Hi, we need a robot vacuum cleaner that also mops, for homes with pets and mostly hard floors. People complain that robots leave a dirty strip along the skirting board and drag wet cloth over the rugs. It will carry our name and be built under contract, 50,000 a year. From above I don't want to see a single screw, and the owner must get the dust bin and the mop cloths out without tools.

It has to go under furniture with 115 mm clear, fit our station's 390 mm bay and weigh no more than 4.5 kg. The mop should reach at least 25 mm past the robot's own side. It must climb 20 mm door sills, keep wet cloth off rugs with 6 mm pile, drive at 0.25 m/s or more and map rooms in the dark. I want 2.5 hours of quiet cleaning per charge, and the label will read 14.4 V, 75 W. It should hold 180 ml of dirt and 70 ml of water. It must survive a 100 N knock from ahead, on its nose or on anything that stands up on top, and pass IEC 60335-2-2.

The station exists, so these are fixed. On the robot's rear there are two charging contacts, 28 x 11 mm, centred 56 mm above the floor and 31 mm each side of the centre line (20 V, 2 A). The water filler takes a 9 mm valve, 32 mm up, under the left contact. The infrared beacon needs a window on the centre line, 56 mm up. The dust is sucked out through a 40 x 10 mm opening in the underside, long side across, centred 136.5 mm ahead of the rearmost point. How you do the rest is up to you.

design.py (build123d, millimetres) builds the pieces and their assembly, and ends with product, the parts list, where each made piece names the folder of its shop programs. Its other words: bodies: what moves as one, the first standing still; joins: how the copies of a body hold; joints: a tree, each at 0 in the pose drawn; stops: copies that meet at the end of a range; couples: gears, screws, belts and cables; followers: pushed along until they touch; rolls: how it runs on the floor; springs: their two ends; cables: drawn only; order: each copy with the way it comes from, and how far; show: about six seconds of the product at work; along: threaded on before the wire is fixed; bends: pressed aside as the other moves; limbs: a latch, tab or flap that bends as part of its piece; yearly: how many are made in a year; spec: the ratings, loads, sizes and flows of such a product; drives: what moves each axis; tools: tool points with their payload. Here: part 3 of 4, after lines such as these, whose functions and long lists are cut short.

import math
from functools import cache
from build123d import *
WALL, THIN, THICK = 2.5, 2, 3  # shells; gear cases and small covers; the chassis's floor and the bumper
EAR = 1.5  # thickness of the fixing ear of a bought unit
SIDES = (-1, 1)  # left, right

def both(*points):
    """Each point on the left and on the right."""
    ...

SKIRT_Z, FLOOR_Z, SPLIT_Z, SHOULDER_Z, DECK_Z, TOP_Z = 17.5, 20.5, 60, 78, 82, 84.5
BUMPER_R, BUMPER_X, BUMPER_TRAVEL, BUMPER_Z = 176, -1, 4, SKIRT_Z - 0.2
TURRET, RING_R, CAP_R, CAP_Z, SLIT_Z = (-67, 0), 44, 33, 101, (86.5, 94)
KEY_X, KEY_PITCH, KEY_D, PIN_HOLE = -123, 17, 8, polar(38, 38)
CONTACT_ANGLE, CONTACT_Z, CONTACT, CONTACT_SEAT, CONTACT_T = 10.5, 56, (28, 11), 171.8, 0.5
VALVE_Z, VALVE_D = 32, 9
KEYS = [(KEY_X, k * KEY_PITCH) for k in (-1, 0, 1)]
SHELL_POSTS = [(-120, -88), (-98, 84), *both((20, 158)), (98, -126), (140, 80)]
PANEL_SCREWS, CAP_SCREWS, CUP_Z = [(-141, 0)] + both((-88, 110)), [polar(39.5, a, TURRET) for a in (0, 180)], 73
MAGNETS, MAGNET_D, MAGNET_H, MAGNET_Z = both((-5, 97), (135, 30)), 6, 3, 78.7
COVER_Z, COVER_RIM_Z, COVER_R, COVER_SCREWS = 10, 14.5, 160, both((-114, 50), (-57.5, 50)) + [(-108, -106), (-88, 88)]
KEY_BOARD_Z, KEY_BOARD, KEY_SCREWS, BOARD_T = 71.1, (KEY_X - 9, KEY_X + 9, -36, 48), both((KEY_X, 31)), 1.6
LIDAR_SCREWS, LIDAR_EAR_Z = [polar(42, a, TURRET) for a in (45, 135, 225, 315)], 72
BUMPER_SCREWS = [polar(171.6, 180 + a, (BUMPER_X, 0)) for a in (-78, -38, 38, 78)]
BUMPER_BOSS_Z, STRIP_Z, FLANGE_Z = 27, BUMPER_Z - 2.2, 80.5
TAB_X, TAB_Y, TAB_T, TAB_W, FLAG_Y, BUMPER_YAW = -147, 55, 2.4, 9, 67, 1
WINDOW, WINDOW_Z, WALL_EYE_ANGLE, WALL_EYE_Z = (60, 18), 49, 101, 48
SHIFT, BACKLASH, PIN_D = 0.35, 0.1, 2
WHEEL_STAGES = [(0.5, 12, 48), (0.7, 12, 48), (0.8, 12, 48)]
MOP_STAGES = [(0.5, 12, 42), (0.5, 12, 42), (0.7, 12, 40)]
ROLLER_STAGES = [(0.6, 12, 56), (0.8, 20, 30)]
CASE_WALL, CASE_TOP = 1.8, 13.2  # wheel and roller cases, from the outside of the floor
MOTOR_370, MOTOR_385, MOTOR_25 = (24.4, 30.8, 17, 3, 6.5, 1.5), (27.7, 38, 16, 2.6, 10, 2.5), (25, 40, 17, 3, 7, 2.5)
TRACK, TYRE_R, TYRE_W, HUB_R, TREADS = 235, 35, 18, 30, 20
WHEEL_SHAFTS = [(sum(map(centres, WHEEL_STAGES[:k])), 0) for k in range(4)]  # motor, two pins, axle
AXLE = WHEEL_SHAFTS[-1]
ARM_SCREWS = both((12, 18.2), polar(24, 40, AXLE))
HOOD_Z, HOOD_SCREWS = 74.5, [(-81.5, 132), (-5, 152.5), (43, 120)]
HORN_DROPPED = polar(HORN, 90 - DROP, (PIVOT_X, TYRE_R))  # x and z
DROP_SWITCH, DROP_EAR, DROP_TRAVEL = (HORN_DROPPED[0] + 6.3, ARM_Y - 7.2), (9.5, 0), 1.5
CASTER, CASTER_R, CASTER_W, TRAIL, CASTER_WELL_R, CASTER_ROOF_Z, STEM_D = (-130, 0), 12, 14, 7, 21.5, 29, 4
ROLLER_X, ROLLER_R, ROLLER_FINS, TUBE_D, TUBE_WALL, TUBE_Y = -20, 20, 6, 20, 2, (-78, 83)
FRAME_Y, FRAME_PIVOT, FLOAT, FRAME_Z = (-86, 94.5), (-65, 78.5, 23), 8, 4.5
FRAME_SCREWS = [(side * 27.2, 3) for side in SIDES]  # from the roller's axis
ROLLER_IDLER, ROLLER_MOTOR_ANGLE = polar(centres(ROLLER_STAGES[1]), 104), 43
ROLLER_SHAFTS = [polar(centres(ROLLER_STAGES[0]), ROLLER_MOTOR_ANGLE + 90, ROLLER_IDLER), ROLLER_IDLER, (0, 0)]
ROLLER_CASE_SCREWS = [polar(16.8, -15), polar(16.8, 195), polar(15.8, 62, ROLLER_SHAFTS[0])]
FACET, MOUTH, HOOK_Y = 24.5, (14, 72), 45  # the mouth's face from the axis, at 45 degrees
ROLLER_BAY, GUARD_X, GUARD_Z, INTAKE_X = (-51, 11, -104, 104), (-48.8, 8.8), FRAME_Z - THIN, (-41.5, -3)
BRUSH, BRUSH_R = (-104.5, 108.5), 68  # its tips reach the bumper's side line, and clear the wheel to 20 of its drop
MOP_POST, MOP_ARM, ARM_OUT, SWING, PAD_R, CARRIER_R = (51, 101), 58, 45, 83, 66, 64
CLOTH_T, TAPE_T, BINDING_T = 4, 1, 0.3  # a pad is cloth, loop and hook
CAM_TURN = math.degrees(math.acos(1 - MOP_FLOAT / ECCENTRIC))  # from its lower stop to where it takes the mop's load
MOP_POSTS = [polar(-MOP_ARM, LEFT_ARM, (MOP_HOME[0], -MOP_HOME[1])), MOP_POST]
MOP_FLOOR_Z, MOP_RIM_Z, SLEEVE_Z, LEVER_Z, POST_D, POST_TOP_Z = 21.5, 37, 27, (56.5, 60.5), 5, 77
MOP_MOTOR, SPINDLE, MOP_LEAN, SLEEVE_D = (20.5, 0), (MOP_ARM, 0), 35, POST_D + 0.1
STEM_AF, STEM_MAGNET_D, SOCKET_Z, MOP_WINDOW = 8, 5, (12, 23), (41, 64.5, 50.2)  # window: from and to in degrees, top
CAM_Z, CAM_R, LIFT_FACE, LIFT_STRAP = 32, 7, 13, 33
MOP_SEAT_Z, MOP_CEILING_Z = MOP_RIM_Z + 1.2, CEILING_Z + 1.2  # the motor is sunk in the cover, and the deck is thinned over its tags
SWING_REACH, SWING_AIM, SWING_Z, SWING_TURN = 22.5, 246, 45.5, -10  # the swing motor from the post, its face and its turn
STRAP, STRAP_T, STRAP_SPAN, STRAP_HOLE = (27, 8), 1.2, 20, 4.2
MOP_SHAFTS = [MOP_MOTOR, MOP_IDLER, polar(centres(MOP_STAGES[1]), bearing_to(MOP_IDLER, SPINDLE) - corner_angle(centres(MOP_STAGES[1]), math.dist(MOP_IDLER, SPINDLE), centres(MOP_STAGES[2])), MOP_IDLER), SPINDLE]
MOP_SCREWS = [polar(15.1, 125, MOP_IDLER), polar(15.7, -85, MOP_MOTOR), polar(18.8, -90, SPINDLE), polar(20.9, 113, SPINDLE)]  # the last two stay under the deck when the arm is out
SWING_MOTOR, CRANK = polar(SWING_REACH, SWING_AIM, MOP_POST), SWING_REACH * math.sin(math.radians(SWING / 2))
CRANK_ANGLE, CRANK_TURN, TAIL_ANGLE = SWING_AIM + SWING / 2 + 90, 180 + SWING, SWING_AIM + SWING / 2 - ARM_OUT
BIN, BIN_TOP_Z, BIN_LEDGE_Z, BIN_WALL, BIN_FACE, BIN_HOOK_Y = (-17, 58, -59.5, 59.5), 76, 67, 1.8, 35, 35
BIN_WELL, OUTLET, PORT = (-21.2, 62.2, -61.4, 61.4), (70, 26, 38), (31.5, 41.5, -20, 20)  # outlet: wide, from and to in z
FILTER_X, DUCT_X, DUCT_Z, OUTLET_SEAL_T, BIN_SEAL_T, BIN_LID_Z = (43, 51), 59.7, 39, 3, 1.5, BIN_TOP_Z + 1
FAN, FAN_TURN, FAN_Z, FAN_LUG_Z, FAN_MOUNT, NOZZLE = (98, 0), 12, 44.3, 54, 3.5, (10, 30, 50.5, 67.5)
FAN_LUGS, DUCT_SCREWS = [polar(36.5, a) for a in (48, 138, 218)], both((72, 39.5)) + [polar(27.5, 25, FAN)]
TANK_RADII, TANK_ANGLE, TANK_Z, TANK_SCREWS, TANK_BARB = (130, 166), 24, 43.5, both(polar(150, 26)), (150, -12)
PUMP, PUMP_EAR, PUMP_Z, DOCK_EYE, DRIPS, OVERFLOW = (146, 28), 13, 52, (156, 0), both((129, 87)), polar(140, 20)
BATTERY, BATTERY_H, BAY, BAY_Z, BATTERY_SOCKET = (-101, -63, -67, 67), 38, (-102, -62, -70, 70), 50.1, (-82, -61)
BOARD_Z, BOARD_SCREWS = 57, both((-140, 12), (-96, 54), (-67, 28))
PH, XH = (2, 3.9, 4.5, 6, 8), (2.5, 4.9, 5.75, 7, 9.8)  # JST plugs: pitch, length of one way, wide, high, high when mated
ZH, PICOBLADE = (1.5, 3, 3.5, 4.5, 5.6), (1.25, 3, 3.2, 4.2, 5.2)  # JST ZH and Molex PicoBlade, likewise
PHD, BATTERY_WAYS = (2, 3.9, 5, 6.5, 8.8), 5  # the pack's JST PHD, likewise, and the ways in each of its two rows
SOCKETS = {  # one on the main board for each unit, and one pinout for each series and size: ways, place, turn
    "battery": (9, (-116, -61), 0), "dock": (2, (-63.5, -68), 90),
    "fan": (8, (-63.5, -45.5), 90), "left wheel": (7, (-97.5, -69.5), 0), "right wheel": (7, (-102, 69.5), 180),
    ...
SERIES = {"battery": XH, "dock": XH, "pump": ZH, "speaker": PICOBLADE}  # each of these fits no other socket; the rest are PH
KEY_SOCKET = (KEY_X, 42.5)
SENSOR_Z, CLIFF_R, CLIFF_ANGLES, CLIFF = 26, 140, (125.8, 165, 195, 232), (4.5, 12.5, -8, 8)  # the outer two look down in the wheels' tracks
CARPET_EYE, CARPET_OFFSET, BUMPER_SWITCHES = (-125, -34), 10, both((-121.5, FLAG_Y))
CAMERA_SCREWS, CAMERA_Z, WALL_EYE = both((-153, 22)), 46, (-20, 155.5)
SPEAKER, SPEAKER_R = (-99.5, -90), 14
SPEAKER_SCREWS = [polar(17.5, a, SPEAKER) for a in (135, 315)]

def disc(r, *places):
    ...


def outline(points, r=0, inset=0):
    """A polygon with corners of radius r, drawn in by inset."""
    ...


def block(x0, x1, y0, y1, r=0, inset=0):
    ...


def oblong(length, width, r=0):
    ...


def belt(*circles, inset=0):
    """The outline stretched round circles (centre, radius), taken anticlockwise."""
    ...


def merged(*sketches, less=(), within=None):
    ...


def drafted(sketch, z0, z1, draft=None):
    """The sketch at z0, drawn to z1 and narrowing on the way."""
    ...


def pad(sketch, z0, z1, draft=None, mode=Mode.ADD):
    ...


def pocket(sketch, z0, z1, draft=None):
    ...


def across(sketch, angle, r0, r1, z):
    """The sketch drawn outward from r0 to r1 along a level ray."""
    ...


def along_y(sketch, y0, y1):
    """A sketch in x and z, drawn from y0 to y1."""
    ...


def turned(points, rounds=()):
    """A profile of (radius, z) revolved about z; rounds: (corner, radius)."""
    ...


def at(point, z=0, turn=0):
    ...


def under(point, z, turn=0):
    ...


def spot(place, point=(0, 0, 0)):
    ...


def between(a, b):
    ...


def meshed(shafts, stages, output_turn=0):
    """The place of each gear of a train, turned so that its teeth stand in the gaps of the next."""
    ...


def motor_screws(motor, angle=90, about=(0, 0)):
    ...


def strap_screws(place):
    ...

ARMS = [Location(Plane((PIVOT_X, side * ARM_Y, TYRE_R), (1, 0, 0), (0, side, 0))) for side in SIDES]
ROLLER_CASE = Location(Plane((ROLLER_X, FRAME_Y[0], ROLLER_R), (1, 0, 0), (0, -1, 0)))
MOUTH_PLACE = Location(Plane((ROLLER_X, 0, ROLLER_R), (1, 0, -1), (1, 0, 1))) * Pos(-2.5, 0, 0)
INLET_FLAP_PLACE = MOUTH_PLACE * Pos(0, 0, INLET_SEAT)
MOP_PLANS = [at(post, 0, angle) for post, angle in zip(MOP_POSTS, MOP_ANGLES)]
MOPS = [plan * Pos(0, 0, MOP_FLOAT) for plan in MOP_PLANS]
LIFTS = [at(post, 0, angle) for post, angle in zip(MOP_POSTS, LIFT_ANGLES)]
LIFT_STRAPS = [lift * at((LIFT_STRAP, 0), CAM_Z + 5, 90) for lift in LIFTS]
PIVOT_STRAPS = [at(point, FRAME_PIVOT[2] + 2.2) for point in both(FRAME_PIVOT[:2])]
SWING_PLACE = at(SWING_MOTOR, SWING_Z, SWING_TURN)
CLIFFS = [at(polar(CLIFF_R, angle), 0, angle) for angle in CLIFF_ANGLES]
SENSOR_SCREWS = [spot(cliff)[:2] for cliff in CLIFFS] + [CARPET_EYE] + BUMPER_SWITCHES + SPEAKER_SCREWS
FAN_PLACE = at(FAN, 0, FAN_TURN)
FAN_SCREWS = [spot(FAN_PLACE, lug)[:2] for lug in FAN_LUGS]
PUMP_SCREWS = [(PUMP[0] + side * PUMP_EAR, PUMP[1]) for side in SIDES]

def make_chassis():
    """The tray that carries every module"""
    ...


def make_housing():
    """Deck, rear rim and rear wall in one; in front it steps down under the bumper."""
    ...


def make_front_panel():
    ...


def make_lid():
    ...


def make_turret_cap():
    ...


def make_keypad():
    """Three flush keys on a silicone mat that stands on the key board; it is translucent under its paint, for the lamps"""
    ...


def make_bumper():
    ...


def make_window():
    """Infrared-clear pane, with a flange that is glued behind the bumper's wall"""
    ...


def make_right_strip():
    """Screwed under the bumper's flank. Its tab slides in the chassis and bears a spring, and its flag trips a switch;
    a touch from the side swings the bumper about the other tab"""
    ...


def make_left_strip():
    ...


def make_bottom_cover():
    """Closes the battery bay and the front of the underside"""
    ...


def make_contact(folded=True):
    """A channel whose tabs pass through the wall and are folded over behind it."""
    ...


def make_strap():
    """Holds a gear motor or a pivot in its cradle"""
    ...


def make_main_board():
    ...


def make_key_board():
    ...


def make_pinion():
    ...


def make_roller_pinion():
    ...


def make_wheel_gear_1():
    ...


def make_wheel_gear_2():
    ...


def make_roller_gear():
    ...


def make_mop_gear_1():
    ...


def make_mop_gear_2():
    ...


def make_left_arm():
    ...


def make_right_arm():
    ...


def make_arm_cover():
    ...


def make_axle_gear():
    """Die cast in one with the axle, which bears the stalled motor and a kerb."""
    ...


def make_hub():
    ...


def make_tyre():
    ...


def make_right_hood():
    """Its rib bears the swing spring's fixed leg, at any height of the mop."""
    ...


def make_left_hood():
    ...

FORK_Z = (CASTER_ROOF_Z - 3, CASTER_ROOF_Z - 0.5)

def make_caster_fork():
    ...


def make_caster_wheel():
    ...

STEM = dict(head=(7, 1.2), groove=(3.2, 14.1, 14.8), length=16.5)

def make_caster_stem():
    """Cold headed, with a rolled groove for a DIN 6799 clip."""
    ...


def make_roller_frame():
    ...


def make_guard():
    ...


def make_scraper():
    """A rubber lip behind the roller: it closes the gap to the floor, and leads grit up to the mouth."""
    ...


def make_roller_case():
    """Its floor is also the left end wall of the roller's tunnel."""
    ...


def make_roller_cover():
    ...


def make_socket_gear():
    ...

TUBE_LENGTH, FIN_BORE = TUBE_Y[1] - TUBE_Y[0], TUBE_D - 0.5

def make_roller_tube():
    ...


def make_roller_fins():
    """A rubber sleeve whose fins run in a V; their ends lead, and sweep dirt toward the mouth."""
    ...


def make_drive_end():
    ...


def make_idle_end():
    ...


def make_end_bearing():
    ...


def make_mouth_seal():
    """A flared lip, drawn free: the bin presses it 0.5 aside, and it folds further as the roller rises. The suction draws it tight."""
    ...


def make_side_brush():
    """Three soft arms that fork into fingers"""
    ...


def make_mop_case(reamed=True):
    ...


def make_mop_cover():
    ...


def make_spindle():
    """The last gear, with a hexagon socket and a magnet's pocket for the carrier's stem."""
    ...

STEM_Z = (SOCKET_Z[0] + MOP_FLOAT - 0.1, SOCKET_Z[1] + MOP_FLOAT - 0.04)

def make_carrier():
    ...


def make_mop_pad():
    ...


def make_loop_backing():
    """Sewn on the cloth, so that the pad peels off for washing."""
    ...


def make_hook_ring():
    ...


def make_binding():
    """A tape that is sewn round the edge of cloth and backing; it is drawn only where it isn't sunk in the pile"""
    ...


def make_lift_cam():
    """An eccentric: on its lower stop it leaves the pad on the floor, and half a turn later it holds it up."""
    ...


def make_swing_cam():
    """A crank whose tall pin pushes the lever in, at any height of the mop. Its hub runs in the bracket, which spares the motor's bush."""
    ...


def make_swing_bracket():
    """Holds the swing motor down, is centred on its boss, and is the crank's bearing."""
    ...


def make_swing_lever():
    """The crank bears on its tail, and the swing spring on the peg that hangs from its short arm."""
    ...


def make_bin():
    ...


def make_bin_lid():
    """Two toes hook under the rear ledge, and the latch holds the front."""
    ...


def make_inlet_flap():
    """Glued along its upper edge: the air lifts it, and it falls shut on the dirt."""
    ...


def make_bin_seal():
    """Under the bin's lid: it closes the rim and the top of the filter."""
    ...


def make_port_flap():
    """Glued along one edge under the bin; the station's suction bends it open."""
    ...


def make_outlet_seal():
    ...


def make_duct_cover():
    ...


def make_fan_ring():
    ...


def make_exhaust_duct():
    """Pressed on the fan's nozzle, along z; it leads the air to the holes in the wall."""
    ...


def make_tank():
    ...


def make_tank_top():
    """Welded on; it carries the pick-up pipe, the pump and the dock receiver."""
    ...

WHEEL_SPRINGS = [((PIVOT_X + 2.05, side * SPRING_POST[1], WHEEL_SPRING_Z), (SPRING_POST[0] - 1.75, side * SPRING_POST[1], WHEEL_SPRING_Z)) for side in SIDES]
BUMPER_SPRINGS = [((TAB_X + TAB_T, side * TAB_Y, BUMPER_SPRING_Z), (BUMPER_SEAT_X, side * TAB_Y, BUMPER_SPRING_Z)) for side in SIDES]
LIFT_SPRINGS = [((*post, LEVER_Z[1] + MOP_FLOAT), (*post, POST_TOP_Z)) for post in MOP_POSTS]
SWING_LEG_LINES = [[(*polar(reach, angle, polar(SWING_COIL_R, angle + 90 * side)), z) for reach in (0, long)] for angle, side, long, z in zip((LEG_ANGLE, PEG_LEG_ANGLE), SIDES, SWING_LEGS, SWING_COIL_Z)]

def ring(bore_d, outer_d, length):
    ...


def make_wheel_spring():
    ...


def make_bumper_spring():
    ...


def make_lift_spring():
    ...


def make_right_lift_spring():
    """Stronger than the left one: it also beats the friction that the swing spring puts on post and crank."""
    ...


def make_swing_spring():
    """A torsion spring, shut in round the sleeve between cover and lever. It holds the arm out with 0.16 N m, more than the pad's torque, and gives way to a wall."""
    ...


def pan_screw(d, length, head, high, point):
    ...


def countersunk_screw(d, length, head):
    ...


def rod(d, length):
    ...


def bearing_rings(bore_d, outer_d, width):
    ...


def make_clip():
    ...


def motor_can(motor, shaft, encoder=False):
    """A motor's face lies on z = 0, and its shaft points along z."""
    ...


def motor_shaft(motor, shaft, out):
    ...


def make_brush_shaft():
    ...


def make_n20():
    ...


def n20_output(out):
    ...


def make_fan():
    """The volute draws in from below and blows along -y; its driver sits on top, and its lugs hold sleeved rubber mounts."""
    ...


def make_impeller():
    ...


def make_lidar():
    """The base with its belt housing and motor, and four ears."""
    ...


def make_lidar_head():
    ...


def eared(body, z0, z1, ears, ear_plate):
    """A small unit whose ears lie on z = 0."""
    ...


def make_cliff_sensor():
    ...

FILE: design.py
def make_carpet_sensor():
    with BuildPart() as part:
        eared(disc(6, (CARPET_OFFSET, 0)), COVER_Z + 1 - SENSOR_Z, 3, [(0, 0)], block(-3, 6, -3, 3, 1))
    return part.part


def make_slot_switch():
    with BuildPart() as part:
        eared(merged(block(-14.5, -4.5, -5.5, 5.5), less=[block(-15, -9, -1.6, 1.6)]), -3, 5, [(0, 0)], block(-6, 3, -3, 3, 1))
    return part.part


def make_optical_switch():
    with BuildPart() as part:
        eared(block(7, 12, -2, 2), 0, 3.2, [(0, 0)], merged(oblong(6, 6, 1), block(0, 8, -2, 2)))
    return part.part


def make_drop_switch():
    """It hangs through the hood's roof."""
    with BuildPart() as part:
        eared(oblong(6.5, 12.8), -17, EAR, [DROP_EAR], block(0, 12.5, -3, 3, 1))
        add(across(disc(1.55), 180, -1, 4, HORN_DROPPED[1] - HOOD_Z), mode=Mode.SUBTRACT)
    return part.part


def make_drop_plunger():
    """The arm's peg presses it only in the last 3 mm of the wheel's drop, so a sill doesn't trip it."""
    with BuildPart() as part:
        add(across(disc(1.5), 180, DROP_TRAVEL - 0.9, DROP_SWITCH[0] - HORN_DROPPED[0] - 2 + DROP_TRAVEL, HORN_DROPPED[1] - HOOD_Z))
    return part.part


def make_camera():
    ears = [(0, y) for _, y in CAMERA_SCREWS]
    with BuildPart() as part:
        eared(block(-8, 4, -17, 17, 1), -3, 9, ears, oblong(7, 51, 2))
        add(across(disc(3.5, (-11, 0), (0, 0), (11, 0)), 180, 7, 11, WINDOW_Z - CAMERA_Z))
    return part.part


def make_wall_sensor():
    with BuildPart() as part:
        eared(block(-3, 5, 4.5, 17, 1), -3, 7, [(0, 0)], block(-3, 3, -3, 6, 1))
        add(across(disc(2, (8, 0), (13.5, 0)), 0, 4, 6.5, WALL_EYE_Z - CAMERA_Z))
    return part.part


def make_dock_receiver():
    with BuildPart() as part:
        eared(block(4.5, 10, -5, 5, 1), 0, 8, [(0, 0)], block(-3, 6, -3, 3, 1))
        add(across(disc(2), 0, 9, 12, CONTACT_Z - PUMP_Z))
    return part.part


def make_speaker():
    ears = [(x - SPEAKER[0], y - SPEAKER[1]) for x, y in SPEAKER_SCREWS]
    with BuildPart() as part:
        eared(disc(SPEAKER_R), FLOOR_Z - SENSOR_Z, EAR, ears, belt((ears[0], 3), (ears[1], 3)))
        pad(disc(8), EAR, 5, 0)
    return part.part


PUMP_BARBS = [(4, -1), (-4, -1), (6, 1)]  # x and the way along y: inlet, left outlet, right outlet


def make_pump():
    ears = [(side * PUMP_EAR, 0) for side in SIDES]
    with BuildPart() as part:
        eared(oblong(19, 22, 3), 0, 14, ears, oblong(2 * PUMP_EAR + 6, 7, 2))
        add(along_y(disc(5.5, (-3, 7)), 11, 33))
        for x, way in PUMP_BARBS:
            add(along_y(disc(1.6, (x, 11)), way * 10, way * 16))
    return part.part


def make_valve():
    """Its flange seats on the tank, behind the housing's wall."""
    with BuildPart() as part:
        add(turned([(1, -7), (VALVE_D / 2 - 0.5, -7), (VALVE_D / 2, -6), (VALVE_D / 2, 0), (5.7, 0), (5.7, 3.6), (3, 3.6), (1, 0.8)]))
    return part.part


def jst_plan(ways, series):
    pitch, one, wide, *_ = series
    return (ways - 1) * pitch + one, wide


def jst_room(ways, series, grow=0):
    """The plug's section in a JST socket, with the key that lets it in one way only."""
    long, wide = jst_plan(ways, series)
    return merged(oblong(long - 1 + 2 * grow, wide - 1 + 2 * grow), block(-0.5 - grow, 0.5 + grow, 0, wide / 2))


def jst_socket(ways, series=PH):
    with BuildPart() as part:
        pad(oblong(*jst_plan(ways, series)), 0, series[3], 0)
        pocket(jst_room(ways, series), 1.2, series[3], 0)
    return part.part


def jst_plug(ways, series=PH):
    with BuildPart() as part:
        pad(jst_room(ways, series, 0.01), 1.2, series[3], 0)
        pad(oblong(*jst_plan(ways, series)), *series[3:], 0)
    return part.part


BATTERY_PLUG = at(BATTERY_SOCKET, COVER_Z + THIN + BATTERY_H - PHD[3], 90)


def make_battery():
    """Its socket lies in the groove between the upper cells. The four outer pairs of contacts, plus and minus, stand under
    the main board's notch, so that their wires rise straight; the thermistor has one of the inner pair."""
    with BuildPart() as part:
        add(along_y(block(*BATTERY[:2], COVER_Z + THIN, COVER_Z + THIN + BATTERY_H, 8), *BATTERY[2:]))
        add(BATTERY_PLUG * drafted(jst_room(BATTERY_WAYS, PHD), 1.2, PHD[3] + 1, 0), mode=Mode.SUBTRACT)
    return part.part


def make_filter():
    """Pleats in a soft frame, which spans the bin from floor to lid."""
    half, z0, z1 = BIN[3] - BIN_WALL - 0.6, FLOOR_Z + BIN_WALL, BIN_TOP_Z
    zigzag = [(FILTER_X[k % 2] + (1, -1.6)[k % 2], (half - 3) * (k / 14 - 1)) for k in range(29)]
    with BuildPart() as part:
        pad(block(*FILTER_X, -half, half), z0, z1, 0)
        add(across(oblong(2 * half - 8, z1 - z0 - 6), 0, FILTER_X[0] - 1, FILTER_X[1] + 1, (z0 + z1) / 2), mode=Mode.SUBTRACT)
        pad(outline(zigzag + [(x + 0.9, y) for x, y in zigzag[::-1]]), z0 + 1, z1 - 1, 0)
    return part.part


# Places of the copies; where there are two, the left one comes first
WHEEL_TRAIN, MOP_TRAIN, ROLLER_TRAIN = meshed(WHEEL_SHAFTS, WHEEL_STAGES), meshed(MOP_SHAFTS, MOP_STAGES, 12), meshed(ROLLER_SHAFTS, ROLLER_STAGES)
MOP_MOTORS = [mop * under(MOP_MOTOR, MOP_SEAT_Z, MOP_LEAN) for mop in MOPS]
MOP_ROTORS = [mop * MOP_TRAIN[0] * Pos(0, 0, MOP_SEAT_Z) * Rot(0, 180, 0) for mop in MOPS]
LIFT_MOTORS = [lift * Location(Plane((LIFT_FACE, 0, CAM_Z), (0, -1, 0), (-1, 0, 0))) for lift in LIFTS]
ROLLER_MOTOR = ROLLER_CASE * at(ROLLER_SHAFTS[0], 0, ROLLER_MOTOR_ANGLE - 90)
BRUSH_PLACE = under(BRUSH, FLOOR_Z)
TUBE_Z = FRAME_Y[0] - TUBE_Y[0]
IDLE_END = ROLLER_CASE * under((0, 0), TUBE_Z - TUBE_LENGTH)

CASTER_AXLE = Location(Plane((CASTER[0] + TRAIL, 0, CASTER_R), (1, 0, 0), (0, 1, 0)))
DROP_SWITCHES = [at(point, HOOD_Z) for point in both(DROP_SWITCH)]
OPTICAL_SWITCHES = [at(point, SWING_Z + THIN, turn) for point, turn in zip(strap_screws(SWING_PLACE), (50, 88))]  # under the crank when the arm is in, and out
EXHAUST = FAN_PLACE * Location(Plane((sum(NOZZLE[:2]) / 2, -31.5, sum(NOZZLE[2:]) / 2), (1, 0, 0), (0, -1, 0)))

SOCKET_PLACES = {name: at(point, BOARD_Z + BOARD_T, turn) for name, (_, point, turn) in SOCKETS.items()}
PH_SOCKETS = {size: [name for name, (ways, *_) in SOCKETS.items() if ways == size and name not in SERIES] for size in range(2, 9)}
KEY_SOCKET_PLACE = Location(Plane((KEY_X, KEY_SOCKET[1] - 2, KEY_BOARD_Z + BOARD_T + PH[2] / 2), (1, 0, 0), (0, 1, 0)))


def on_board(piece, ways):
    return [SOCKET_PLACES[name] * shape for shape in [piece(ways)] for name in PH_SOCKETS[ways]]


def on_wall(angle, r, z):
    return Rot(0, 0, angle) * Pos(0, 0, z) * Location(Plane.YZ.offset(r))


if __name__ == "__main__":
    short_screw, screw, long_screw = (pan_screw(2.6, length, 4.9, 2.16, (0.5, 2.08)) for length in (7, 8, 10))
    m3x4, m3x5, m3x6 = (pan_screw(3, length, 5.6, 2.4, (2.3, 0.36)) for length in (4, 5, 6))
    m26x5, m2x6, sunk_screw = pan_screw(2.6, 5, 4.5, 1.7, (2, 0.3)), pan_screw(2, 6, 4, 1.6, (1.5, 0.24)), countersunk_screw(2.6, 8, 5)
    (inner_6801, outer_6801), (inner_685, outer_685) = bearing_rings(12, 21, 5), bearing_rings(5, 11, 5)
    pin, mop_pin, magnet = rod(PIN_D, 14), rod(PIN_D, 16), rod(MAGNET_D, MAGNET_H)
    wheel_motor, wheel_rotor, mop_motor, mop_rotor = motor_can(MOTOR_370, 2, encoder=True), motor_shaft(MOTOR_370, 2, 7.8), motor_can(MOTOR_370, 2), motor_shaft(MOTOR_370, 2, 7)
    motor_pinion, wheel_gear_1, wheel_gear_2, axle_gear = make_pinion(), make_wheel_gear_1(), make_wheel_gear_2(), make_axle_gear()
    arm_cover, hub, tyre, strap, contact = make_arm_cover(), make_hub(), make_tyre(), make_strap(), make_contact()
    mop_case, mop_cover, mop_gear_1, mop_gear_2, spindle = make_mop_case(), make_mop_cover(), make_mop_gear_1(), make_mop_gear_2(), make_spindle()
    carrier, mop_pad, lift_cam, cliff_sensor, n20 = make_carrier(), make_mop_pad(), make_lift_cam(), make_cliff_sensor(), make_n20()

    assembly = Compound(children=[
        Location() * make_chassis(),  # Chassis-1
        Location() * make_housing(),  # Housing-1
        Location() * make_front_panel(),  # Front panel-1
        Location() * make_lid(),  # Lid-1
        at(TURRET) * make_turret_cap(),  # Turret cap-1
        at(KEYS[1]) * make_keypad(),  # Keypad-1
        at((0, 0), KEY_BOARD_Z) * make_key_board(),  # Key board-1
        at(TURRET) * make_lidar(),  # LiDAR-1
        at(TURRET) * make_lidar_head(),  # LiDAR head-1
        *[on_wall(side * CONTACT_ANGLE, CONTACT_SEAT, CONTACT_Z) * contact for side in SIDES],  # Contact
        *[at(point, MAGNET_Z - MAGNET_H) * magnet for point in MAGNETS],  # Deck magnet
        *[at(point, MAGNET_Z) * magnet for point in MAGNETS],  # Lid magnet
        *[under(point, SPLIT_Z - THIN) * screw for point in SHELL_POSTS],  # Housing screw
        *[under(point, CUP_Z) * screw for point in PANEL_SCREWS + CAP_SCREWS],  # Top screw
        *[under(point, KEY_BOARD_Z) * screw for point in KEY_SCREWS],  # Key board screw
        *[under(point, LIDAR_EAR_Z - EAR) * screw for point in LIDAR_SCREWS],  # LiDAR screw
        Location() * make_bottom_cover(),  # Bottom cover-1
        *[under(point, SKIRT_Z - THIN) * screw for point in COVER_SCREWS],  # Cover screw
        Location() * make_battery(),  # Battery-1
        BATTERY_PLUG * jst_plug(BATTERY_WAYS, PHD),  # Battery plug-1
        at((0, 0), BOARD_Z) * make_main_board(),  # Main board-1
        *[at(point, BOARD_Z + BOARD_T) * short_screw for point in BOARD_SCREWS],  # Board screw
        SOCKET_PLACES["battery"] * jst_socket(SOCKETS["battery"][0], XH),  # Power socket-1
        SOCKET_PLACES["battery"] * jst_plug(SOCKETS["battery"][0], XH),  # Power plug-1
        SOCKET_PLACES["dock"] * jst_socket(2, XH),  # Dock socket-1
        SOCKET_PLACES["dock"] * jst_plug(2, XH),  # Dock plug-1
        SOCKET_PLACES["pump"] * jst_socket(2, ZH),  # Pump socket-1
        SOCKET_PLACES["pump"] * jst_plug(2, ZH),  # Pump plug-1
        SOCKET_PLACES["speaker"] * jst_socket(2, PICOBLADE),  # Speaker socket-1
        SOCKET_PLACES["speaker"] * jst_plug(2, PICOBLADE),  # Speaker plug-1
        *on_board(jst_socket, 8),  # 8-way socket
        *on_board(jst_plug, 8),  # 8-way plug
        *on_board(jst_socket, 7),  # 7-way socket
        *on_board(jst_plug, 7),  # 7-way plug
        *on_board(jst_socket, 6),  # 6-way socket
        *on_board(jst_plug, 6),  # 6-way plug
        *on_board(jst_socket, 5),  # 5-way socket
        *on_board(jst_plug, 5),  # 5-way plug
        *on_board(jst_socket, 4),  # 4-way socket
        *on_board(jst_plug, 4),  # 4-way plug
        *on_board(jst_socket, 3),  # 3-way socket
        *on_board(jst_plug, 3),  # 3-way plug
        *on_board(jst_socket, 2),  # 2-way socket
        *on_board(jst_plug, 2),  # 2-way plug
        KEY_SOCKET_PLACE * jst_socket(6),  # Key socket-1
        KEY_SOCKET_PLACE * jst_plug(6),  # Key plug-1

        Location() * make_bumper(),  # Bumper-1
        Location(Plane((BUMPER_X, 0, WINDOW_Z), (0, 1, 0), (-1, 0, 0))) * make_window(),  # Window-1
        Location() * make_left_strip(),  # Left strip-1
        Location() * make_right_strip(),  # Right strip-1
        *[under(point, STRIP_Z) * sunk_screw for point in BUMPER_SCREWS],  # Bumper screw
        *[between(*ends) * make_bumper_spring() for ends in BUMPER_SPRINGS],  # Bumper spring

        ARMS[0] * make_left_arm(),  # Left arm-1
        ARMS[1] * make_right_arm(),  # Right arm-1
        *[arm * arm_cover for arm in ARMS],  # Arm cover
        *[arm * at(point, CASE_TOP + THIN) * screw for arm in ARMS for point in ARM_SCREWS],  # Arm screw
        *[arm * wheel_motor for arm in ARMS],  # Wheel motor
        *[arm * WHEEL_TRAIN[0] * wheel_rotor for arm in ARMS],  # Wheel rotor
        *[arm * at(point, THIN) * m3x5 for arm in ARMS for point in motor_screws(MOTOR_370)],  # Wheel motor screw
        *[arm * WHEEL_TRAIN[0] * Pos(0, 0, 2.8) * motor_pinion for arm in ARMS],  # Wheel pinion
        *[arm * WHEEL_TRAIN[1] * wheel_gear_1 for arm in ARMS],  # First wheel gear
        *[arm * WHEEL_TRAIN[2] * wheel_gear_2 for arm in ARMS],  # Second wheel gear
        *[arm * WHEEL_TRAIN[3] * axle_gear for arm in ARMS],  # Axle gear
        *[arm * at(point, 0.6) * pin for arm in ARMS for point in WHEEL_SHAFTS[1:3]],  # Wheel gear pin
        *[arm * at(AXLE, -4) * ring(8, 11, 6) for arm in ARMS],  # Axle bush
        *[arm * at(AXLE, CASE_TOP - 2) * ring(4, 7, 4) for arm in ARMS],  # Axle tail bush
        *[arm * WHEEL_TRAIN[3] * hub for arm in ARMS],  # Hub
        *[arm * WHEEL_TRAIN[3] * tyre for arm in ARMS],  # Tyre
        *[arm * under(AXLE, -17) * screw for arm in ARMS],  # Hub screw
        *[between(*ends) * make_wheel_spring() for ends in WHEEL_SPRINGS],  # Wheel spring
        Location() * make_left_hood(),  # Left hood-1
        Location() * make_right_hood(),  # Right hood-1
        *[at(point, TYRE_R + THIN) * screw for point in both(*HOOD_SCREWS)],  # Hood screw
        *[place * make_drop_switch() for place in DROP_SWITCHES],  # Drop switch
        *[place * make_drop_plunger() for place in DROP_SWITCHES],  # Drop plunger
        *[place * at(DROP_EAR, EAR) * screw for place in DROP_SWITCHES],  # Drop switch screw

        at(CASTER) * make_caster_fork(),  # Caster fork-1
        at(CASTER, FORK_Z[0]) * make_caster_stem(),  # Caster stem-1
        at(CASTER, FORK_Z[0] + STEM["groove"][1] + 0.05) * make_clip(),  # Caster clip-1
        CASTER_AXLE * make_caster_wheel(),  # Caster wheel-1
        CASTER_AXLE * Pos(0, 0, -10) * rod(3, 20),  # Caster axle-1

        Location() * make_roller_frame(),  # Roller frame-1
        Location() * make_guard(),  # Guard-1
        Location(Plane((INTAKE_X[1], TUBE_Y[1] - 0.5, FRAME_Z), (1, 0, 0), (0, -1, 0))) * make_scraper(),  # Scraper-1
        MOUTH_PLACE * Pos(0, 0, FACET) * make_mouth_seal(),  # Mouth seal-1
        ROLLER_CASE * make_roller_case(),  # Roller case-1
        ROLLER_CASE * make_roller_cover(),  # Roller cover-1
        *[ROLLER_CASE * at(point, THIN) * screw for point in FRAME_SCREWS],  # Frame screw
        *[ROLLER_CASE * at(point, CASE_TOP + THIN) * screw for point in ROLLER_CASE_SCREWS],  # Roller cover screw
        ROLLER_MOTOR * motor_can(MOTOR_385, 2.3),  # Roller motor-1
        ROLLER_CASE * ROLLER_TRAIN[0] * motor_shaft(MOTOR_385, 2.3, 12.9),  # Roller rotor-1
        *[ROLLER_MOTOR * at(point, THIN) * m26x5 for point in motor_screws(MOTOR_385)],  # Roller motor screw
        ROLLER_CASE * ROLLER_TRAIN[0] * Pos(0, 0, 7.9) * make_roller_pinion(),  # Roller pinion-1
        ROLLER_CASE * ROLLER_TRAIN[1] * make_roller_gear(),  # Roller gear-1
        ROLLER_CASE * at(ROLLER_IDLER, 0.6) * pin,  # Roller gear pin-1
        ROLLER_CASE * make_socket_gear(),  # Socket gear-1
        ROLLER_CASE * Pos(0, 0, -3) * inner_6801,  # Roller bearing inner-1
        ROLLER_CASE * Pos(0, 0, -3) * outer_6801,  # Roller bearing outer-1
        ROLLER_CASE * Pos(0, 0, CASE_TOP) * ring(4, 7, 3),  # Roller tail bush-1
        ROLLER_CASE * Pos(0, 0, TUBE_Z - TUBE_LENGTH) * make_roller_tube(),  # Roller tube-1
        ROLLER_CASE * Pos(0, 0, TUBE_Z - TUBE_LENGTH / 2) * Rot(0, 90, 0) * make_roller_fins(),  # Roller fins-1
        ROLLER_CASE * Pos(0, 0, TUBE_Z) * make_drive_end(),  # Drive end-1
        IDLE_END * make_idle_end(),  # Idle end-1
        IDLE_END * Pos(0, 0, -6) * rod(3, 16),  # Roller pin-1
        IDLE_END * Pos(0, 0, THIN + 0.3) * make_end_bearing(),  # End bearing-1
        *[place * strap for place in PIVOT_STRAPS + LIFT_STRAPS],  # Strap
        *[place * at(point, STRAP_T) * screw for place in PIVOT_STRAPS + LIFT_STRAPS for point in strap_screws(Pos())],  # Strap screw

        BRUSH_PLACE * motor_can(MOTOR_25, 4),  # Brush motor-1
        under(BRUSH, FLOOR_Z, 180) * make_brush_shaft(),  # Brush shaft-1
        *[under(point, SKIRT_Z) * m3x6 for point in motor_screws(MOTOR_25, 90, BRUSH)],  # Brush motor screw
        at(BRUSH) * make_side_brush(),  # Side brush-1
        under(BRUSH, 6.3) * m2x6,  # Brush screw-1

        *[at(post, FLOOR_Z - 0.5) * rod(POST_D, 60) for post in MOP_POSTS],  # Mop post
        *[mop * mop_case for mop in MOPS],  # Mop case
        *[mop * mop_cover for mop in MOPS],  # Mop cover
        *[mop * at(point, MOP_RIM_Z + THIN) * screw for mop in MOPS for point in MOP_SCREWS],  # Mop cover screw
        *[place * mop_motor for place in MOP_MOTORS],  # Mop motor
        *[place * mop_rotor for place in MOP_ROTORS],  # Mop rotor
        *[place * at(point, MOP_SEAT_Z - MOP_RIM_Z) * m3x4 for place in MOP_MOTORS for point in motor_screws(MOTOR_370)],  # Mop motor screw
        *[place * Pos(0, 0, 2) * motor_pinion for place in MOP_ROTORS],  # Mop pinion
        *[mop * MOP_TRAIN[1] * mop_gear_1 for mop in MOPS],  # First mop gear
        *[mop * MOP_TRAIN[2] * mop_gear_2 for mop in MOPS],  # Second mop gear
        *[mop * MOP_TRAIN[3] * spindle for mop in MOPS],  # Spindle
        *[mop * at(point, MOP_FLOOR_Z + THIN - 1.25) * mop_pin for mop in MOPS for point in MOP_SHAFTS[1:3]],  # Mop gear pin
        *[mop * at(SPINDLE, MOP_FLOOR_Z - 3) * inner_6801 for mop in MOPS],  # Lower bearing inner
        *[mop * at(SPINDLE, MOP_FLOOR_Z - 3) * outer_6801 for mop in MOPS],  # Lower bearing outer
        *[mop * at(SPINDLE, 33) * inner_685 for mop in MOPS],  # Upper bearing inner
        *[mop * at(SPINDLE, 33) * outer_685 for mop in MOPS],  # Upper bearing outer
        *[mop * at(SPINDLE, 15) * ring(12, 18, 3) for mop in MOPS],  # Lip seal
        *[mop * at(SPINDLE, SOCKET_Z[1]) * magnet for mop in MOPS],  # Spindle magnet
        *[plan * MOP_TRAIN[3] * carrier for plan in MOP_PLANS],  # Carrier
        *[plan * at(SPINDLE, STEM_Z[1] - MAGNET_H) * rod(STEM_MAGNET_D, MAGNET_H) for plan in MOP_PLANS],  # Stem magnet
        *[plan * at(SPINDLE) * mop_pad for plan in MOP_PLANS],  # Mop pad
        *[plan * at(SPINDLE) * make_binding() for plan in MOP_PLANS],  # Binding
        *[plan * at(SPINDLE, CLOTH_T) * make_loop_backing() for plan in MOP_PLANS],  # Loop backing
        *[plan * at(SPINDLE, CLOTH_T + TAPE_T) * make_hook_ring() for plan in MOP_PLANS],  # Hook ring
        between(*LIFT_SPRINGS[0]) * make_lift_spring(),  # Lift spring-1
        between(*LIFT_SPRINGS[1]) * make_right_lift_spring(),  # Right lift spring-1
        *[place * n20 for place in LIFT_MOTORS],  # Lift motor
        *[place * Rot(0, 0, -CAM_TURN) * n20_output(6) for place in LIFT_MOTORS],  # Lift shaft
        *[place * at((0, 0), 1.8, -CAM_TURN) * lift_cam for place in LIFT_MOTORS],  # Lift cam
        SWING_PLACE * n20,  # Swing motor-1
        SWING_PLACE * make_swing_bracket(),  # Swing bracket-1
        at(SWING_MOTOR, SWING_Z, CRANK_ANGLE) * n20_output(9),  # Swing shaft-1
        at(SWING_MOTOR, 0, CRANK_ANGLE) * make_swing_cam(),  # Swing cam-1
        MOPS[1] * make_swing_lever(),  # Swing lever-1
        at(MOP_POST) * make_swing_spring(),  # Swing spring-1
        *[place * make_optical_switch() for place in OPTICAL_SWITCHES],  # Optical switch
        *[place * Pos(0, 0, EAR) * long_screw for place in OPTICAL_SWITCHES],  # Swing screw

        Location() * make_bin(),  # Bin-1
        Location() * make_bin_lid(),  # Bin lid-1
        at((0, 0), BIN_LID_Z - BIN_SEAL_T) * make_bin_seal(),  # Bin seal-1
        INLET_FLAP_PLACE * make_inlet_flap(),  # Inlet flap-1
        Location() * make_filter(),  # Filter-1
        at((0, 0), FLOOR_Z - 1) * make_port_flap(),  # Port flap-1
        on_wall(0, DUCT_X - OUTLET_SEAL_T, sum(OUTLET[1:]) / 2) * make_outlet_seal(),  # Outlet seal-1
        Location() * make_duct_cover(),  # Duct cover-1
        *[at(point, DUCT_Z + WALL) * screw for point in DUCT_SCREWS],  # Duct screw
        at(FAN, DUCT_Z + WALL) * make_fan_ring(),  # Fan ring-1
        FAN_PLACE * make_fan(),  # Fan-1
        FAN_PLACE * make_impeller(),  # Impeller-1
        *[at(point, FAN_LUG_Z + FAN_MOUNT) * long_screw for point in FAN_SCREWS],  # Fan screw
        EXHAUST * make_exhaust_duct(),  # Exhaust duct-1
        Location() * make_tank(),  # Tank-1
        Location() * make_tank_top(),  # Tank top-1
        *[at(point, TANK_Z + THIN) * screw for point in TANK_SCREWS],  # Tank screw
        on_wall(-CONTACT_ANGLE, TANK_RADII[1] - 0.05, VALVE_Z) * make_valve(),  # Refill valve-1
        at(PUMP, PUMP_Z) * make_pump(),  # Pump-1
        at(DOCK_EYE, PUMP_Z) * make_dock_receiver(),  # Dock receiver-1
        *[at(point, PUMP_Z + EAR) * screw for point in PUMP_SCREWS + [DOCK_EYE]],  # Pump screw

        *[cliff * Pos(0, 0, SENSOR_Z) * cliff_sensor for cliff in CLIFFS],  # Cliff sensor
        at(CARPET_EYE, SENSOR_Z) * make_carpet_sensor(),  # Carpet sensor-1
        *[at(point, SENSOR_Z) * make_slot_switch() for point in BUMPER_SWITCHES],  # Bumper switch
        at(SPEAKER, SENSOR_Z) * make_speaker(),  # Speaker-1
        at((CAMERA_SCREWS[0][0], 0), CAMERA_Z) * make_camera(),  # Camera-1
        at(WALL_EYE, CAMERA_Z, WALL_EYE_ANGLE) * make_wall_sensor(),  # Wall sensor-1
        *[at(point, SENSOR_Z + EAR) * screw for point in SENSOR_SCREWS],  # Sensor screw
        *[at(point, CAMERA_Z + EAR) * screw for point in CAMERA_SCREWS + [WALL_EYE]],  # Camera screw
    ])


def unit(name, finish, grams, **more):
    return {"bought": name, "finish": finish, "grams": grams, **more}


def face_threads(motor):
    return [{"male": False, "d": motor[3], "pitch": {3: 0.5, 2.6: 0.45}[motor[3]], "from": [*point, 0], "to": [*point, -4]} for point in motor_screws(motor)]


def copies(piece, first, last=None):
    return [f"{piece}-{k}" for k in range(first if last else 1, (last or first) + 1)]


def of(k, *pieces):
    """The copies of one side: k is 1 on the left and 2 on the right; (piece, n) has n copies a side."""
    return [name for piece in pieces for name in (copies(piece[0], (k - 1) * piece[1] + 1, k * piece[1]) if isinstance(piece, tuple) else [f"{piece}-{k}"])]


def way(place, axis=(0, 0, 1)):
    return list(Vector(spot(place, axis)) - Vector(spot(place)))


def put(names, direction=None, travel=40, **more):
    return {"put": [names] if isinstance(names, str) else names, **({"from": list(direction), "travel": travel} if direction else {}), **more}


def hinge(name, on, place, **more):
    return {"name": name, "type": "hinge", "on": on, "moves": name, "at": spot(place), "axis": way(place), **more}


def slide(name, point, axis, travel, **more):
    return {"name": name, "type": "slide", "on": "frame", "moves": name, "at": point, "axis": axis, "range": [0, travel], **more}


BLACK, DARK, GREY, WHITE = "#1d1d1f plastic", "#2b2b2e plastic", "#55585c plastic", "#e8e6df plastic"
UP, DOWN, LEFT, RIGHT, AHEAD, BEHIND = (0, 0, 1), (0, 0, -1), (0, -1, 0), (0, 1, 0), (-1, 0, 0), (1, 0, 0)
MADE = {  # the shells round the cells and the board are a V0 grade
    "Chassis": ("PC-ABS V0", DARK), "Housing": ("PC-ABS V0", BLACK), "Front panel": ("ABS", BLACK), "Lid": ("ABS", BLACK), "Turret cap": ("PC-ABS", BLACK),
    "Keypad": ("silicone", "#3a3a3d plastic"), "Bottom cover": ("PC-ABS V0", DARK), "Bumper": ("PC-ABS", BLACK), "Left strip": ("ABS", BLACK), "Right strip": ("ABS", BLACK), "Window": ("PC", "#120608 plastic"),
    "Contact": ("brass C260", "nickel"), "Strap": ("steel DC01", "zinc steel"), "Main board": ("FR4", "green"), "Key board": ("FR4", "green"),
    "Left arm": ("PA6-GF30", GREY), "Right arm": ("PA6-GF30", GREY), "Arm cover": ("PA6-GF30", GREY), "Left hood": ("ABS", GREY), "Right hood": ("ABS", GREY),
    "Wheel pinion": ("alloy steel 42CrMo4", "steel"), "First wheel gear": ("PA6", WHITE), "Second wheel gear": ("acetal (POM)", WHITE), "Axle gear": ("zinc", "zinc"),
    "Hub": ("ABS", GREY), "Tyre": ("TPE", "black rubber"),
    "Caster fork": ("PA6", DARK), "Caster wheel": ("acetal (POM)", GREY), "Caster stem": ("cold-heading steel C10C", "zinc steel"),
    "Roller frame": ("ABS", GREY), "Guard": ("ABS", GREY), "Scraper": ("rubber EPDM", "black rubber"), "Mouth seal": ("rubber EPDM", "black rubber"), "Roller case": ("PA6-GF30", GREY), "Roller cover": ("PA6-GF30", GREY),
    "Roller pinion": ("alloy steel 42CrMo4", "steel"), "Roller gear": ("PA6", WHITE), "Socket gear": ("acetal (POM)", WHITE),
    "Roller tube": ("aluminium 6063-T6", "aluminium"), "Roller fins": ("rubber NR", "#e07a20 rubber"), "Drive end": ("PA6", DARK), "Idle end": ("PA6", DARK), "End bearing": ("acetal (POM)", WHITE),
    "Side brush": ("TPU", DARK),
    "Mop case": ("PA6-GF30", DARK), "Mop cover": ("PA6-GF30", DARK), "Mop pinion": ("alloy steel 42CrMo4", "steel"), "First mop gear": ("PA6", WHITE), "Second mop gear": ("acetal (POM)", WHITE),
    "Spindle": ("PA6", WHITE), "Carrier": ("ABS", BLACK), "Mop pad": ("fabric", "#e4e4e6 fabric"),
    "Lift cam": ("sintered steel", "steel"), "Swing cam": ("sintered steel", "steel"), "Swing lever": ("PA6-GF30", GREY), "Swing bracket": ("acetal (POM)", WHITE),
    "Bin": ("ABS", "clear"), "Bin lid": ("ABS", "clear"), "Bin seal": ("foam", "#3a3a3a foam"), "Outlet seal": ("foam", "#3a3a3a foam"),
    "Inlet flap": ("rubber EPDM", "black rubber"), "Port flap": ("rubber EPDM", "black rubber"),
    "Duct cover": ("ABS", GREY), "Fan ring": ("foam", "#3a3a3a foam"), "Exhaust duct": ("PP", GREY), "Tank": ("ABS", "#9cc4dc plastic"), "Tank top": ("ABS", "#9cc4dc plastic"),
    **{name: ("spring steel", "steel") for name in ("Wheel spring", "Bumper spring", "Swing spring")}, **{name: ("stainless steel 304", "steel") for name in ("Lift spring", "Right lift spring")},
}
SCREWS = ("Housing", "Top", "Key board", "LiDAR", "Cover", "Arm", "Hub", "Hood", "Drop switch", "Frame", "Roller cover", "Strap", "Mop cover", "Duct", "Tank", "Pump", "Sensor", "Camera")
WHEEL_MOTOR = "brushed DC motor 370, 14.4 V 5 W, 5,600 rpm, D-cut shaft, with Hall encoder"
MOP_MOTOR_NAME = "brushed DC motor 370, 14.4 V 5 W, 7,800 rpm, D-cut shaft"
ROLLER_MOTOR_NAME = "brushed DC motor 385, 14.4 V 12 W, 9,100 rpm, D-cut shaft"
BRUSH_MOTOR, MICROSWITCH = "gear motor 25 mm 45:1, 14.4 V 1.5 W, 200 rpm", "microswitch 30 V 0.1 A"
N20, FASTENER = "gear motor N20 298:1, 12 V 1 W, 50 rpm", "hook-and-loop fastener, die cut, the hook side self-adhesive"
FAN_NAME, LIDAR = "brushless motor with suction fan, driver and rubber mounts, 14.4 V 35 W", "LiDAR 360 degree laser scanner 5 V 1.5 W with motor and belt"
BOUGHT = {
    **{f"{name} screw": {"bought": "TAPPING 2.6x8"} for name in SCREWS},
    "Board screw": {"bought": "TAPPING 2.6x7"}, "Fan screw": {"bought": "TAPPING 2.6x10"}, "Swing screw": {"bought": "TAPPING 2.6x10"},
    "Bumper screw": unit("countersunk thread-forming screw 2.6x8", "zinc steel", 0.3, material="steel", threads=[{"male": True, "d": 2.6, "pitch": -1.17, "from": [0, 0, -1.2], "to": [0, 0, -8]}]),
    # The metric screws are bought with a thread-locking patch
    **{f"{name} motor screw": {"bought": f"ISO7045 M3x{long}"} for name, long in (("Mop", 4), ("Wheel", 5), ("Brush", 6))}, "Brush screw": {"bought": "ISO7045 M2x6"},
    "Roller motor screw": unit("pan head screw JIS B 1111 M2.6x5", "zinc steel", 0.4, material="steel", threads=[{"male": True, "d": 2.6, "pitch": 0.45, "from": [0, 0, 0], "to": [0, 0, -5]}]),
    "Wheel gear pin": {"bought": "ISO2338 2x14"}, "Roller gear pin": {"bought": "ISO2338 2x14"}, "Mop gear pin": {"bought": "ISO2338 2x16"},
    "Roller pin": {"bought": "ISO2338 3x16"}, "Caster axle": unit("grooved pin ISO 8745 3x20", "steel", 1.1, material="steel"), "Mop post": {"bought": "ISO2338 5x60"}, "Caster clip": {"bought": "DIN6799 3.2"},
    **{f"{name} magnet": {"bought": "MAGNET 6x3"} for name in ("Deck", "Lid", "Spindle")}, "Stem magnet": {"bought": "MAGNET 5x3"},
    **{f"{name} bearing {part}": {"bought": f"BEARING {size}"} for name, size in (("Roller", 6801), ("Lower", 6801), ("Upper", 685)) for part in ("inner", "outer")},
    "Axle bush": unit("sintered bronze bush 8x11x6", "bronze", 1.8, material="sintered bronze"),
    **{f"{name} tail bush": unit(f"sintered bronze bush 4x7x{long}", "bronze", 0.17 * long, material="sintered bronze") for name, long in (("Axle", 4), ("Roller", 3))},
    "Lip seal": unit("lip seal 12x18x3 NBR", "black rubber", 0.5, material="rubber NBR"),
    "Wheel motor": unit(WHEEL_MOTOR, "zinc steel", 58, threads=face_threads(MOTOR_370)), "Wheel rotor": unit(WHEEL_MOTOR, "steel", 1),
    "Mop motor": unit(MOP_MOTOR_NAME, "zinc steel", 51, threads=face_threads(MOTOR_370)), "Mop rotor": unit(MOP_MOTOR_NAME, "steel", 1),
    "Roller motor": unit(ROLLER_MOTOR_NAME, "zinc steel", 82, threads=face_threads(MOTOR_385)), "Roller rotor": unit(ROLLER_MOTOR_NAME, "steel", 1.6),
    "Brush motor": unit(BRUSH_MOTOR, "zinc steel", 62, threads=face_threads(MOTOR_25)),
    "Brush shaft": unit(BRUSH_MOTOR, "steel", 6, threads=[{"male": False, "d": 2, "pitch": 0.4, "from": [0, 0, FLOOR_Z - 9], "to": [0, 0, FLOOR_Z - 15]}]),
    **{f"{name} {part}": unit(N20, finish, grams) for name in ("Lift", "Swing") for part, finish, grams in (("motor", "brass", 9), ("shaft", "steel", 1))},

    "Hook ring": unit(FASTENER, "#1d1d1f fabric", 2, material="fabric"), "Loop backing": unit(FASTENER, "#e4e4e6 fabric", 4, material="fabric"),
    "Binding": unit("polyester binding tape 13 wide", "#e4e4e6 fabric", 1, material="fabric"),
    "Fan": unit(FAN_NAME, BLACK, 150), "Impeller": unit(FAN_NAME, GREY, 25),
    "LiDAR": unit(LIDAR, DARK, 125), "LiDAR head": unit(LIDAR, "#0c0c0d plastic", 55),
    "Battery": unit("lithium-ion pack 14.4 V 5200 mAh 10 A, 4S2P 18650, with protection board, thermistor and socket", "#2f6fc0 plastic", 400),
    "Pump": unit("two-channel peristaltic water pump 5 V 0.6 W", WHITE, 28),
    "Refill valve": unit("check valve 9 mm", "#8a8d92 plastic", 1),
    "Filter": unit("pleated E11 air filter 114x54x8", WHITE, 14),
    "Cliff sensor": unit("infrared cliff sensor 3.3 V", BLACK, 3), "Carpet sensor": unit("ultrasonic carpet sensor 3.3 V", GREY, 4),
    "Bumper switch": unit("slotted optical switch 3.3 V", BLACK, 1), "Optical switch": unit("reflective optical switch 3.3 V", BLACK, 0.3),
    "Drop switch": unit(MICROSWITCH, BLACK, 2), "Drop plunger": unit(MICROSWITCH, WHITE, 0.1),
    "Camera": unit("obstacle camera module with line laser 5 V 0.8 W", BLACK, 14),
    "Wall sensor": unit("infrared wall distance sensor 3.3 V", BLACK, 3), "Dock receiver": unit("infrared dock receiver 3.3 V", BLACK, 1),
    **{f"{ways}-way socket": unit(f"JST B{ways}B-PH-K socket", WHITE, 0.05 * ways) for ways in PH_SOCKETS}, "Key socket": unit("JST S6B-PH-K socket", WHITE, 0.3),
    **{f"{ways}-way plug": unit(f"JST PHR-{ways} plug", WHITE, 0.05 * ways) for ways in PH_SOCKETS}, "Key plug": unit("JST PHR-6 plug", WHITE, 0.3),
    "Power socket": unit("JST B9B-XH-A socket", WHITE, 0.8), "Power plug": unit("JST XHP-9 plug", WHITE, 0.7), "Battery plug": unit("JST PHDR-10VS plug, for 10 A on four 3 A contacts a pole, with AWG22", WHITE, 0.7),
    "Dock socket": unit("JST B2B-XH-A socket", WHITE, 0.2), "Dock plug": unit("JST XHP-2 plug", WHITE, 0.2),
    "Pump socket": unit("JST B2B-ZR socket", WHITE, 0.1), "Pump plug": unit("JST ZHR-2 plug", WHITE, 0.05),
    "Speaker socket": unit("Molex PicoBlade 53047-0210 socket", WHITE, 0.1), "Speaker plug": unit("Molex PicoBlade 51021-0200 plug", WHITE, 0.05),
    "Speaker": unit("speaker 28 mm 8 ohm 1 W", GREY, 10),
}
FOLDERS = {"Wheel pinion": "pinion", "Mop pinion": "pinion"}
pieces = {name: {"folder": FOLDERS.get(name, name.lower().replace(" ", "_")), "material": material, "finish": finish} for name, (material, finish) in MADE.items()} | BOUGHT
pieces["Contact"]["set"] = True
pieces["Mouth seal"]["flexible"] = True

bodies = {
    "frame": ["Chassis-1"],
    "bumper": ["Bumper-1", "Window-1", "Left strip-1", "Right strip-1", *copies("Bumper screw", 4)],
    "caster": ["Caster fork-1", "Caster stem-1", "Caster clip-1", "Caster axle-1"], "caster wheel": ["Caster wheel-1"],
    "roller unit": [*of(1, "Roller frame", "Guard", "Scraper", "Mouth seal", "Roller case", "Roller cover", ("Frame screw", 2), ("Roller cover screw", 3), "Roller motor", ("Roller motor screw", 2), "Roller gear pin", "Roller bearing outer", "Roller tail bush", "End bearing")],
    "roller": of(1, "Socket gear", "Roller bearing inner", "Roller tube", "Roller fins", "Drive end", "Idle end", "Roller pin"),
    "roller gear": ["Roller gear-1"], "roller rotor": ["Roller rotor-1", "Roller pinion-1"],
    "side brush": ["Brush shaft-1", "Side brush-1", "Brush screw-1"],
    "lid": ["Lid-1", *copies("Lid magnet", len(MAGNETS))], "bin": of(1, "Bin", "Bin lid", "Bin seal", "Filter", "Inlet flap", "Port flap"),
    "swing cam": ["Swing shaft-1", "Swing cam-1"], "fan": ["Impeller-1"], "lidar": ["LiDAR head-1"],
}
joints = [
    slide("bumper", (TAB_X, 0, FLOOR_Z), BEHIND, BUMPER_TRAVEL, type="turn-slide", about=UP, range={"slide": [0, BUMPER_TRAVEL], "turn": [-BUMPER_YAW, BUMPER_YAW]}, after={"bumper.slide": 1}),
    slide("lid", (50, 0, DECK_Z), UP, 90, loose=True), slide("bin", (20, 0, 50), UP, 65, comes_out=True, after={"lid": 90}, holds_by="hand"),
    hinge("caster", "frame", at(CASTER, CASTER_ROOF_Z + 5)), hinge("caster wheel", "caster", CASTER_AXLE),
    hinge("roller unit", "frame", Location(Plane((FRAME_PIVOT[0], 0, FRAME_PIVOT[2]), z_dir=(0, -1, 0))), range=[0, FLOAT]),
    hinge("roller", "roller unit", ROLLER_CASE), hinge("roller gear", "roller unit", ROLLER_CASE * at(ROLLER_IDLER, 7)), hinge("roller rotor", "roller unit", ROLLER_MOTOR),
    hinge("side brush", "frame", at(BRUSH, FLOOR_Z)), hinge("fan", "frame", at(FAN, 70), axis=DOWN), hinge("lidar", "frame", at(TURRET, 75)),
    hinge("swing cam", "frame", SWING_PLACE, axis=DOWN, range=[0, CRANK_TURN]),
]
stops = [
    {"joint": "bumper.slide", "at": 0, "between": ["Left strip-1", "Chassis-1"]}, {"joint": "bumper.slide", "at": BUMPER_TRAVEL, "between": ["Bumper-1", "Chassis-1"]},
    {"joint": "roller unit", "at": 0, "between": ["Roller frame-1", "Chassis-1"]}, {"joint": "roller unit", "at": FLOAT, "between": ["Roller motor-1", "Housing-1"]},
    {"joint": "bin", "at": 0, "between": ["Bin-1", "Chassis-1"]}, {"joint": "right mop.turn", "at": 0, "between": ["Mop case-2", "Chassis-1"]},
]


def train(names, stages):
    """Couples of a gear train, from the output back to the motor; names: (body, copy) from motor to output."""
    return [{"follows": a[0], "drive": b[0], "ratio": -wheel / pinion, "between": [a[1], b[1]]} for a, b, (_, pinion, wheel) in zip(names, names[1:], stages)][::-1]


couples = train([("roller rotor", "Roller pinion-1"), ("roller gear", "Roller gear-1"), ("roller", "Socket gear-1")], ROLLER_STAGES)
followers = [{"joint": "right mop.turn", "between": ["Swing lever-1", "Swing cam-1"], "toward": 1}]
springs = [{"copy": "Swing spring-1", "from": ["right mop", spot(at(MOP_POST), SWING_LEG_LINES[1][1])], "to": ["frame", spot(at(MOP_POST), SWING_LEG_LINES[0][1])]}]
drives = [
    {"joint": "roller", "by": ["Roller motor-1", "Roller rotor-1"], "rated": 0.07, "peak": 0.15, "speed": 7800},
    {"joint": "side brush", "by": ["Brush motor-1", "Brush shaft-1"], "rated": 0.03, "peak": 0.15, "speed": 1200},
    {"joint": "swing cam", "by": ["Swing motor-1", "Swing shaft-1"], "rated": 0.1, "peak": 0.2, "speed": 300},
    {"joint": "fan", "by": ["Fan-1", "Impeller-1"], "rated": 0.012, "peak": 0.02, "speed": 120000},
    {"joint": "lidar", "by": ["LiDAR-1", "LiDAR head-1"], "rated": 0.005, "peak": 0.01, "speed": 2160},
]
joins = [
    ["Window-1", "Bumper-1", "glue"], ["Tank-1", "Tank top-1", "weld"], ["Refill valve-1", "Tank-1", "glue"], ["Exhaust duct-1", "Fan-1", "press"],
    ["Inlet flap-1", "Bin-1", "glue"], ["Port flap-1", "Bin-1", "glue"],  # each along one edge only
    ["Bin lid-1", "Bin-1", "snap"], ["Bin seal-1", "Bin lid-1", "glue"], ["Swing cam-1", "Swing shaft-1", "glue"], ["Roller pinion-1", "Roller rotor-1", "glue"], ["Outlet seal-1", "Chassis-1", "glue"], ["Fan ring-1", "Duct cover-1", "glue"],
    ["Drive end-1", "Roller tube-1", "glue"], ["Idle end-1", "Roller tube-1", "glue"], ["Guard-1", "Roller frame-1", "snap"], ["Scraper-1", "Guard-1", "glue"], ["Mouth seal-1", "Roller frame-1", "glue"],
    *[[f"{a}-1", f"{b}-1", "press"] for a, b in (
        ("Caster stem", "Caster fork"), ("Caster axle", "Caster fork"), ("Roller bearing outer", "Roller case"),
        ("Roller bearing inner", "Socket gear"), ("Roller tail bush", "Roller cover"), ("Roller fins", "Roller tube"),
        ("Roller pin", "Idle end"))],
    ["Swing lever-1", "Mop case-2", "press"],
    *[join for k in range(1, len(MAGNETS) + 1) for join in ([f"Deck magnet-{k}", "Housing-1", "glue"], [f"Lid magnet-{k}", "Lid-1", "glue"])],
]
sockets, plugs = ([f"Power {kind}-1", f"Dock {kind}-1", f"Pump {kind}-1", f"Speaker {kind}-1", *(name for ways, units in PH_SOCKETS.items() for name in copies(f"{ways}-way {kind}", len(units)))] for kind in ("socket", "plug"))
housing_plugs = ["4-way plug-1", "6-way plug-1"]  # of LiDAR and keys: they are mated on their loops, with the housing held above the chassis
joins += [[socket, "Main board-1", "solder"] for socket in sockets] + [["Key socket-1", "Key board-1", "solder"]]
joins += [[plug, socket, "press"] for plug, socket in zip(plugs + ["Key plug-1", "Battery plug-1"], sockets + ["Key socket-1", "Battery-1"])]  # a friction lock
wheel_steps, mop_steps = [], []
CAM_RANGE = (-1 - CAM_TURN, 185 - CAM_TURN)  # just past both dead centres
lift_springs, stopped = ["Lift spring-1", "Right lift spring-1"], ["Mop cover-1", "Swing lever-1"]
